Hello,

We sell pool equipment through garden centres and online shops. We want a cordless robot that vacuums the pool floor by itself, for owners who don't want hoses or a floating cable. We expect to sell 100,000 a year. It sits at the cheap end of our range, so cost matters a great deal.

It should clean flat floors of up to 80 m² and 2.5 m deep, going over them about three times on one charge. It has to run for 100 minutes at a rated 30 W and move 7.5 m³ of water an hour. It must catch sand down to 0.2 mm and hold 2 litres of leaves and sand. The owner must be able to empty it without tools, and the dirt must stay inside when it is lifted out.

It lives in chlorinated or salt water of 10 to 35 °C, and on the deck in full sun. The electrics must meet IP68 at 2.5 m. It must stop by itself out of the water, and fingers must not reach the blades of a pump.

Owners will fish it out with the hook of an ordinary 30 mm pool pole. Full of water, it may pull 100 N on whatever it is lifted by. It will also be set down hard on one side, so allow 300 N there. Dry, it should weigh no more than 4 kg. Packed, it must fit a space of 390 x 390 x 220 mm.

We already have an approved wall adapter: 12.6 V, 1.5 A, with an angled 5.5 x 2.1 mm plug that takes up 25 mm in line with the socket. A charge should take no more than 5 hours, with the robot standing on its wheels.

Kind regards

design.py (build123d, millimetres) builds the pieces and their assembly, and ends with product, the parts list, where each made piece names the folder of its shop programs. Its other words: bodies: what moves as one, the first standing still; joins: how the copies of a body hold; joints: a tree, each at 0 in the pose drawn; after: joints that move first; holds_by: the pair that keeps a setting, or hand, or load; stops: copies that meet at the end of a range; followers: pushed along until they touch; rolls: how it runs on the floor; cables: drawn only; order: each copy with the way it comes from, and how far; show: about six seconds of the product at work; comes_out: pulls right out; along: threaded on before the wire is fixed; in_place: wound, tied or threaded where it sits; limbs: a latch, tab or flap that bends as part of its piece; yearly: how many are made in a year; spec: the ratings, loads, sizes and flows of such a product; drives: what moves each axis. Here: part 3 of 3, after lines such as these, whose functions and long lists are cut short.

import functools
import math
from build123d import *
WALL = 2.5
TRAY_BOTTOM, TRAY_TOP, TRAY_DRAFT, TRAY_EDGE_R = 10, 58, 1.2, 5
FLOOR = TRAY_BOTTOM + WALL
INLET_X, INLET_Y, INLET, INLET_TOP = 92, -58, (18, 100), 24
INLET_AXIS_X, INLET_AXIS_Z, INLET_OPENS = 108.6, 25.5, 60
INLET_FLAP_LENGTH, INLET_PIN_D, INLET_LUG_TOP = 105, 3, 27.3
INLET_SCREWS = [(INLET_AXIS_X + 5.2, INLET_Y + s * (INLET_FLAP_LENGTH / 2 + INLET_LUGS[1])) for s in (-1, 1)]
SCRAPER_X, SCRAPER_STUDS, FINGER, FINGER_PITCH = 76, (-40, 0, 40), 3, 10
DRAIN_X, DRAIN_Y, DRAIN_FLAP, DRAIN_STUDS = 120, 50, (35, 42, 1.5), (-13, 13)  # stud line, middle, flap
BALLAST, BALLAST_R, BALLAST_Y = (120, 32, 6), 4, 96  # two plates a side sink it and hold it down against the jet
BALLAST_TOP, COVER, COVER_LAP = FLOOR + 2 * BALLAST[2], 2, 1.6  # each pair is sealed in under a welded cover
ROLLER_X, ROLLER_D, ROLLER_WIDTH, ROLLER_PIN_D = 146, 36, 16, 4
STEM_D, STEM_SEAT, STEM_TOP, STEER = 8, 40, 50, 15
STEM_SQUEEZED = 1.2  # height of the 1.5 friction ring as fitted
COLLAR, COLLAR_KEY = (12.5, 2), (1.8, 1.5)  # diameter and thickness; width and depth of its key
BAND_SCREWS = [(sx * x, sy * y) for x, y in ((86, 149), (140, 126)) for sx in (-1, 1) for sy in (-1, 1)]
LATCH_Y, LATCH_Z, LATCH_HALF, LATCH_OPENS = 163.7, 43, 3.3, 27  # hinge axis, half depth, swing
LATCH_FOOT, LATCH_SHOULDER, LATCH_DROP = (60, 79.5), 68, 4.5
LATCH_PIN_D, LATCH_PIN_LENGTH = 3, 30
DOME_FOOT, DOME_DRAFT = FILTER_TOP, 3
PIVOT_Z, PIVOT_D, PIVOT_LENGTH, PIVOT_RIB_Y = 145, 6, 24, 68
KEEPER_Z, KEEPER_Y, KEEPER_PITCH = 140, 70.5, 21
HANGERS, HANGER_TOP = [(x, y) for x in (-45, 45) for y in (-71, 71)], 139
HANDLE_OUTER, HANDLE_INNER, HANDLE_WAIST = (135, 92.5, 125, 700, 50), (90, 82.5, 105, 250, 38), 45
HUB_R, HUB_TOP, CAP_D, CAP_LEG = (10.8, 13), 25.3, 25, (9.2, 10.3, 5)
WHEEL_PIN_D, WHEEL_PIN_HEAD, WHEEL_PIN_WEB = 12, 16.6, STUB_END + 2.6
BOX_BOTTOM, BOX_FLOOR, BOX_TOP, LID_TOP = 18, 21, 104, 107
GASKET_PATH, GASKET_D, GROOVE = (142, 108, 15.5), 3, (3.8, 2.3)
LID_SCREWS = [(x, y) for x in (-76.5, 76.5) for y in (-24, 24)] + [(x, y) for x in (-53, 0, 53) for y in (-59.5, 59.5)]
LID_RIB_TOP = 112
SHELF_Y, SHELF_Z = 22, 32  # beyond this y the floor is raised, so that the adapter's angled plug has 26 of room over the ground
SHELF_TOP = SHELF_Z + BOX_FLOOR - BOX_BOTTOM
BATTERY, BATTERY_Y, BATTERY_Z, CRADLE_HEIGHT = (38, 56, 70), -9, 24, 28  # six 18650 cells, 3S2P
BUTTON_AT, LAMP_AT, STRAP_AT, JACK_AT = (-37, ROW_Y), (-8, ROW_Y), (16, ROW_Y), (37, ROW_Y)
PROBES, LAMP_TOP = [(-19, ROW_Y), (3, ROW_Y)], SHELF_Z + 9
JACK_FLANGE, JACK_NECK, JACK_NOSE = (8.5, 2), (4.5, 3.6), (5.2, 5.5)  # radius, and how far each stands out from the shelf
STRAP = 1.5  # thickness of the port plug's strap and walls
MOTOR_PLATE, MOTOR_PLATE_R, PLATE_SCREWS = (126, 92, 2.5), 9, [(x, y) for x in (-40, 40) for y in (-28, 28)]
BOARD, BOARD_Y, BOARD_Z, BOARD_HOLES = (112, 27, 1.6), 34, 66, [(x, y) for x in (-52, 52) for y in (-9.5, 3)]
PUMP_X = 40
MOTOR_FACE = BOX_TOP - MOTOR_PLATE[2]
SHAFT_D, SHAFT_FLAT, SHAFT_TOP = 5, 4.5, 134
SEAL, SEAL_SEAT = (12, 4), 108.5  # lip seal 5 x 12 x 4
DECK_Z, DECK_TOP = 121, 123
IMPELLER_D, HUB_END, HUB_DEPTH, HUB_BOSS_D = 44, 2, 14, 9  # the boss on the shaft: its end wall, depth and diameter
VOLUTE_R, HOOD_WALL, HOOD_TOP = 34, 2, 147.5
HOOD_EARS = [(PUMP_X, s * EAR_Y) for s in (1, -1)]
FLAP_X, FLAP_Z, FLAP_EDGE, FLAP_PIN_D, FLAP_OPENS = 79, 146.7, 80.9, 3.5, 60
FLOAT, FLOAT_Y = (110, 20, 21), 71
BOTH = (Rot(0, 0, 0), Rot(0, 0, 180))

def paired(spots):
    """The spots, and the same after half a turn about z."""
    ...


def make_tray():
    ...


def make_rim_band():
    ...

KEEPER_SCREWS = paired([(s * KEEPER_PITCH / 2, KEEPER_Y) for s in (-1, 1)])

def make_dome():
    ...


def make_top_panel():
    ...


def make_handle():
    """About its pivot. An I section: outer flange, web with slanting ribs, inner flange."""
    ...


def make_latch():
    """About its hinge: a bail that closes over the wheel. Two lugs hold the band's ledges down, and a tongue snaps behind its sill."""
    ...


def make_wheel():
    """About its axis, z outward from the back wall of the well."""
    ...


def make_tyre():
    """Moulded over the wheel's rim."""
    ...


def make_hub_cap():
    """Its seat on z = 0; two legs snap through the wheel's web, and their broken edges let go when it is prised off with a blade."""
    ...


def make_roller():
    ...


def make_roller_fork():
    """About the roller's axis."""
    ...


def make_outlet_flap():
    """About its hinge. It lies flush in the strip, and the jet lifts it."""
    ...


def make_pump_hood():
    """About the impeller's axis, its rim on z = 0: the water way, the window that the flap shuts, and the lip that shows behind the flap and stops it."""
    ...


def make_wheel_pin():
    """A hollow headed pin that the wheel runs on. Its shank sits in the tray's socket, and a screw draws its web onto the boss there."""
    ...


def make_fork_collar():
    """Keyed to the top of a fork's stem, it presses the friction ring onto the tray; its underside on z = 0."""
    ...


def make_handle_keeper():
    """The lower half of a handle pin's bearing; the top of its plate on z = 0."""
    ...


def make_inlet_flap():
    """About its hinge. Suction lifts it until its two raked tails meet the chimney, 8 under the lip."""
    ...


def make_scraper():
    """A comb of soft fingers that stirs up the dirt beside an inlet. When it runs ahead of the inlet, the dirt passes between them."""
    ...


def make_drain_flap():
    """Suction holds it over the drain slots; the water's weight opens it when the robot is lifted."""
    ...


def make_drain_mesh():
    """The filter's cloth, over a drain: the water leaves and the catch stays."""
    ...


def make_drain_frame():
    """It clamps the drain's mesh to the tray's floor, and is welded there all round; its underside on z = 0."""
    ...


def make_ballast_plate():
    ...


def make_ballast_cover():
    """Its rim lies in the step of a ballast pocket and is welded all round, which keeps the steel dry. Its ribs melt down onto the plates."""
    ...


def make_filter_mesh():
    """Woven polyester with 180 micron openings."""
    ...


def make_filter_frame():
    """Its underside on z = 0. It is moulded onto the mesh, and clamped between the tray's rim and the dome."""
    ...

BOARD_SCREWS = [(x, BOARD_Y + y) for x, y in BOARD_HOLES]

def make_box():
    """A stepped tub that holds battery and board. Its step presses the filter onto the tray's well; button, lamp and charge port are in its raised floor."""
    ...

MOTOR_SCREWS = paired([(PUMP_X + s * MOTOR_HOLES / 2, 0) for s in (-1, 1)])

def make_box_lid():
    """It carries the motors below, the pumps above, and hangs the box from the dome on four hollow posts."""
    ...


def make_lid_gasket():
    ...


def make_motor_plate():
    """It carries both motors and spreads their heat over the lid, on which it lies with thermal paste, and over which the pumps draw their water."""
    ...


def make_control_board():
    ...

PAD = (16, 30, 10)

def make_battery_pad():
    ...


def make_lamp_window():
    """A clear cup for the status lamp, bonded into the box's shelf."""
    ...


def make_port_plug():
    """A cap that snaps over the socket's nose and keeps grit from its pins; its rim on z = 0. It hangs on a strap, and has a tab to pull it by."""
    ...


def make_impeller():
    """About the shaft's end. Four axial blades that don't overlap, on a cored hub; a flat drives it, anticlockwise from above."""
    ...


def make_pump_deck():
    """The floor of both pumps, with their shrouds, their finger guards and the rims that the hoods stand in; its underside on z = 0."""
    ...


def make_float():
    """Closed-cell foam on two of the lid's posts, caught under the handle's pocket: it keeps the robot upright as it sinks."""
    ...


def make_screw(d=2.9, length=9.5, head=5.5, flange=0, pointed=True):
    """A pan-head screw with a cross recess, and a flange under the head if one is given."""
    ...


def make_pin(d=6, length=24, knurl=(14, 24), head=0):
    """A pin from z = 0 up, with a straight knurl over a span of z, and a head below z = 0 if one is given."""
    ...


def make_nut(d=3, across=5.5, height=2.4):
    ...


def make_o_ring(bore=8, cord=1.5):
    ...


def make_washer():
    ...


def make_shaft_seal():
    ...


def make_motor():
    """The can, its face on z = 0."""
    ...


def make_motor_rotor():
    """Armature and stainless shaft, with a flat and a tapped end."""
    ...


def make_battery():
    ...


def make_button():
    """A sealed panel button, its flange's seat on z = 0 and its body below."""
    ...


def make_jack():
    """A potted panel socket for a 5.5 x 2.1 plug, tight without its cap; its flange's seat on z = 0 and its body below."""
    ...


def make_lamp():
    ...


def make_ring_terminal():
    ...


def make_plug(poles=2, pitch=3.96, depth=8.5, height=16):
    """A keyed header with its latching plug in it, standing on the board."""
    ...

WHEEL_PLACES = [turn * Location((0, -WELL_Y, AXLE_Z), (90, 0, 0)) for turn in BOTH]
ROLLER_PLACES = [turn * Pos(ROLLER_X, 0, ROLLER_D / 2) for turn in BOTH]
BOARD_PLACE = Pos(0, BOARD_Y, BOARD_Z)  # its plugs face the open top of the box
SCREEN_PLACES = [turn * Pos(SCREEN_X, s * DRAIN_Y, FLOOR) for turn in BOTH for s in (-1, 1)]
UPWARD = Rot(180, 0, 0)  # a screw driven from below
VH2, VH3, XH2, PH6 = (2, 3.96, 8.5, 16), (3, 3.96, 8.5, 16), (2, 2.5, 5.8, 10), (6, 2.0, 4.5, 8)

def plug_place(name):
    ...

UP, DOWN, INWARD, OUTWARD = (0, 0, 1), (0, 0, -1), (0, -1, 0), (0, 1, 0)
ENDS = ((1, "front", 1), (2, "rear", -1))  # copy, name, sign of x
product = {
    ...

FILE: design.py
    "spec": {
        "size": [342, 335, 325],
        "grams": 3200,
        "volts": 12.6, "watts": 30, "ip": 68, "run_hours": 1.67,
        "loads": [{"on": "Handle-1", "newtons": 100, "way": list(UP), "at": [0, 0, PIVOT_Z + HANDLE_WAIST + HANDLE_INNER[0]]}],  # lifted out full of water
        "flows": [{"of": "water", "bar": 0.06, "in": start, "out": end, "open": {f"{name} {flap}": angle}, "bore": bore} for _, name, s in ENDS for start, end, flap, angle, bore in (
            ([s * INLET_X, s * INLET_Y, TRAY_BOTTOM + 6], [s * INLET_X, s * 20, TRAY_TOP - 7], "inlet", INLET_OPENS, 10),
            ([s * INLET_X, s * 20, TRAY_TOP + 14], [s * 105, 0, DECK_TOP + 10], "outlet", FLAP_OPENS, 5))],
    },
}

if __name__ == "__main__":
    short, long = make_screw(2.9, 9.5), make_screw(2.9, 13)
    flanged = make_screw(2.9, 8, flange=12)
    assembly = Compound(children=[
        Pos() * make_tray(),  # Tray-1
        Pos() * make_rim_band(),  # Rim band-1
        Pos() * make_dome(),  # Dome-1
        Pos() * make_top_panel(),  # Top panel-1
        Pos(0, 0, PIVOT_Z) * make_handle(),  # Handle-1
        *[turn * Location((0, 1 - PIVOT_RIB_Y, PIVOT_Z), (90, 0, 0)) * make_pin(PIVOT_D, PIVOT_LENGTH, (14, PIVOT_LENGTH)) for turn in BOTH],  # Handle pin
        *[turn * Pos(0, -KEEPER_Y, KEEPER_Z) * make_handle_keeper() for turn in BOTH],  # Handle keeper
        *[turn * Pos(0, -LATCH_Y, LATCH_Z) * make_latch() for turn in BOTH],  # Latch
        *[turn * Location((s * (LATCH_FOOT[1] - 0.3), -LATCH_Y, LATCH_Z), (0, -s * 90, 0)) * make_pin(LATCH_PIN_D, LATCH_PIN_LENGTH, (21, LATCH_PIN_LENGTH), 5) for turn in BOTH for s in (1, -1)],  # Latch pin
        *[place * make_wheel() for place in WHEEL_PLACES],  # Wheel
        *[place * make_tyre() for place in WHEEL_PLACES],  # Tyre
        *[place * Pos(0, 0, HUB_TOP) * make_hub_cap() for place in WHEEL_PLACES],  # Hub cap
        *[place * make_wheel_pin() for place in WHEEL_PLACES],  # Wheel pin
        *[place * Pos(0, 0, WHEEL_PIN_WEB) * make_screw(3.5, 13, 6.6) for place in WHEEL_PLACES],  # Wheel screw
        *[place * make_roller_fork() for place in ROLLER_PLACES],  # Roller fork
        *[place * Rot(90, 0, 0) * make_roller() for place in ROLLER_PLACES],  # Roller
        *[place * Location((0, 12, 0), (90, 0, 0)) * make_pin(ROLLER_PIN_D, 24, (0, 3.5)) for place in ROLLER_PLACES],  # Roller pin
        *[turn * Pos(ROLLER_X, 0, STEM_TOP - STEM_SQUEEZED / 2) * make_o_ring(STEM_D, 1.5) for turn in BOTH],  # Friction ring
        *[turn * Pos(ROLLER_X, 0, STEM_TOP) * make_fork_collar() for turn in BOTH],  # Fork collar
        *[turn * Pos(ROLLER_X, 0, STEM_TOP + COLLAR[1]) * make_screw(3.5, 13, 6.6) for turn in BOTH],  # Wheel screw
        *[turn * Pos(INLET_AXIS_X, INLET_Y, INLET_AXIS_Z) * make_inlet_flap() for turn in BOTH],  # Inlet flap
        *[turn * Pos(SCRAPER_X, INLET_Y, TRAY_BOTTOM) * make_scraper() for turn in BOTH],  # Scraper
        *[turn * Pos(DRAIN_X, s * DRAIN_Y, TRAY_BOTTOM) * make_drain_flap() for turn in BOTH for s in (-1, 1)],  # Drain flap
        *[turn * Pos(0, BALLAST_Y, FLOOR + k * BALLAST[2]) * make_ballast_plate() for turn in BOTH for k in (0, 1)],  # Ballast plate
        *[turn * Pos(0, BALLAST_Y, BALLAST_TOP) * make_ballast_cover() for turn in BOTH],  # Ballast cover
        *[place * make_drain_mesh() for place in SCREEN_PLACES],  # Drain mesh
        *[place * make_drain_frame() for place in SCREEN_PLACES],  # Drain frame
        *[Pos(x, y, INLET_LUG_TOP) * flanged for x, y in paired(INLET_SCREWS)],  # Flange screw
        *[Pos(*STRAP_AT, SHELF_Z - JACK_FLANGE[1] - STRAP) * UPWARD * flanged],  # Flange screw
        Pos(0, 0, TRAY_TOP) * make_filter_frame(),  # Filter frame-1
        Pos(0, 0, TRAY_TOP) * make_filter_mesh(),  # Filter mesh-1
        Pos() * make_box(),  # Box-1
        Pos() * make_box_lid(),  # Box lid-1
        Pos(0, 0, BOX_TOP - GROOVE[1] / 2) * make_lid_gasket(),  # Lid gasket-1
        Pos(0, BATTERY_Y, BATTERY_Z) * make_battery(),  # Battery-1
        Pos(0, BATTERY_Y, (BATTERY_Z + BATTERY[2] + MOTOR_FACE - PAD[2]) / 2) * make_battery_pad(),  # Battery pad-1
        Pos(*BUTTON_AT, SHELF_Z) * UPWARD * make_button(),  # Button-1
        Pos(*BUTTON_AT, SHELF_Z + 0.4) * make_o_ring(12, 1),  # Button seal-1
        Pos(*BUTTON_AT, SHELF_TOP) * make_nut(12, 14, 2.5),  # Button nut-1
        Pos(*JACK_AT, SHELF_Z) * UPWARD * make_jack(),  # Charge socket-1
        Pos(*JACK_AT, SHELF_Z + 0.4) * make_o_ring(12, 1),  # Socket seal-1
        Pos(*JACK_AT, SHELF_TOP) * make_nut(12, 14, 2.5),  # Socket nut-1
        Pos(*JACK_AT, SHELF_Z - JACK_FLANGE[1]) * make_port_plug(),  # Port plug-1
        Pos(*LAMP_AT, SHELF_Z) * make_lamp_window(),  # Lamp window-1
        Pos(*LAMP_AT, LAMP_TOP + 1) * UPWARD * make_lamp(),  # Lamp-1
        *[Pos(x, y, SHELF_Z) * UPWARD * make_screw(3, 8, 5.6, 7.5, pointed=False) for x, y in PROBES],  # Water probe
        *[Pos(x, y, SHELF_Z + 0.4) * make_o_ring(3, 1) for x, y in PROBES],  # Probe seal
        *[Pos(x, y, SHELF_TOP) * make_ring_terminal() for x, y in PROBES],  # Ring terminal
        *[Pos(x, y, SHELF_TOP + 0.5) * make_washer() for x, y in PROBES],  # Wave washer
        *[Pos(x, y, SHELF_TOP + 1) * make_nut() for x, y in PROBES],  # Probe nut
        Pos(0, 0, MOTOR_FACE) * make_motor_plate(),  # Motor plate-1
        *[turn * Pos(PUMP_X, 0, MOTOR_FACE) * make_motor() for turn in BOTH],  # Motor
        *[turn * Pos(PUMP_X, 0, MOTOR_FACE) * make_motor_rotor() for turn in BOTH],  # Motor rotor
        *[Pos(x, y, BOX_TOP) * make_screw(3, 6, 5.6, pointed=False) for x, y in MOTOR_SCREWS],  # Motor screw
        *[turn * Pos(PUMP_X, 0, SEAL_SEAT + k * SEAL[1]) * make_shaft_seal() for turn in BOTH for k in (0, 1)],  # Shaft seal
        BOARD_PLACE * make_control_board(),  # Control board-1
        plug_place("battery") * make_plug(*VH3),  # Battery plug-1
        *[plug_place(name) * make_plug(*VH2) for name in ("front motor", "rear motor")],  # Motor plug
        plug_place("charge") * make_plug(*XH2),  # Charge plug-1
        plug_place("signals") * make_plug(*PH6),  # Signal plug-1
        Pos(0, 0, DECK_Z) * make_pump_deck(),  # Pump deck-1
        *[turn * Pos(PUMP_X, 0, SHAFT_TOP) * make_impeller() for turn in BOTH],  # Impeller
        *[turn * Pos(PUMP_X, 0, SHAFT_TOP + HUB_END) * make_screw(2.5, 8, 5, pointed=False) for turn in BOTH],  # Impeller screw
        *[turn * Pos(PUMP_X, 0, DECK_TOP) * make_pump_hood() for turn in BOTH],  # Pump hood
        *[turn * Pos(FLAP_X, 0, FLAP_Z) * make_outlet_flap() for turn in BOTH],  # Outlet flap
        *[turn * Pos(0, FLOAT_Y, LID_RIB_TOP) * make_float() for turn in BOTH],  # Float
        *[Pos(x, y, MOTOR_FACE) * UPWARD * short for x, y in PLATE_SCREWS],  # Short screw
        *[Pos(x, y, BOARD_Z + BOARD[2]) * short for x, y in BOARD_SCREWS],  # Short screw
        *[Pos(x, y, KEEPER_Z - WALL) * UPWARD * short for x, y in KEEPER_SCREWS],  # Short screw
        *[Pos(x, y, HANGER_TOP - WALL) * UPWARD * short for x, y in HANGERS],  # Short screw
        *[Pos(x, y, LID_TOP) * long for x, y in LID_SCREWS],  # Long screw
        *[Pos(x, y, DECK_TOP + HOOD_WALL) * long for x, y in paired(HOOD_EARS)],  # Long screw
        *[Pos(x, y, DOME_FOOT) * UPWARD * long for x, y in BAND_SCREWS],  # Long screw
    ])
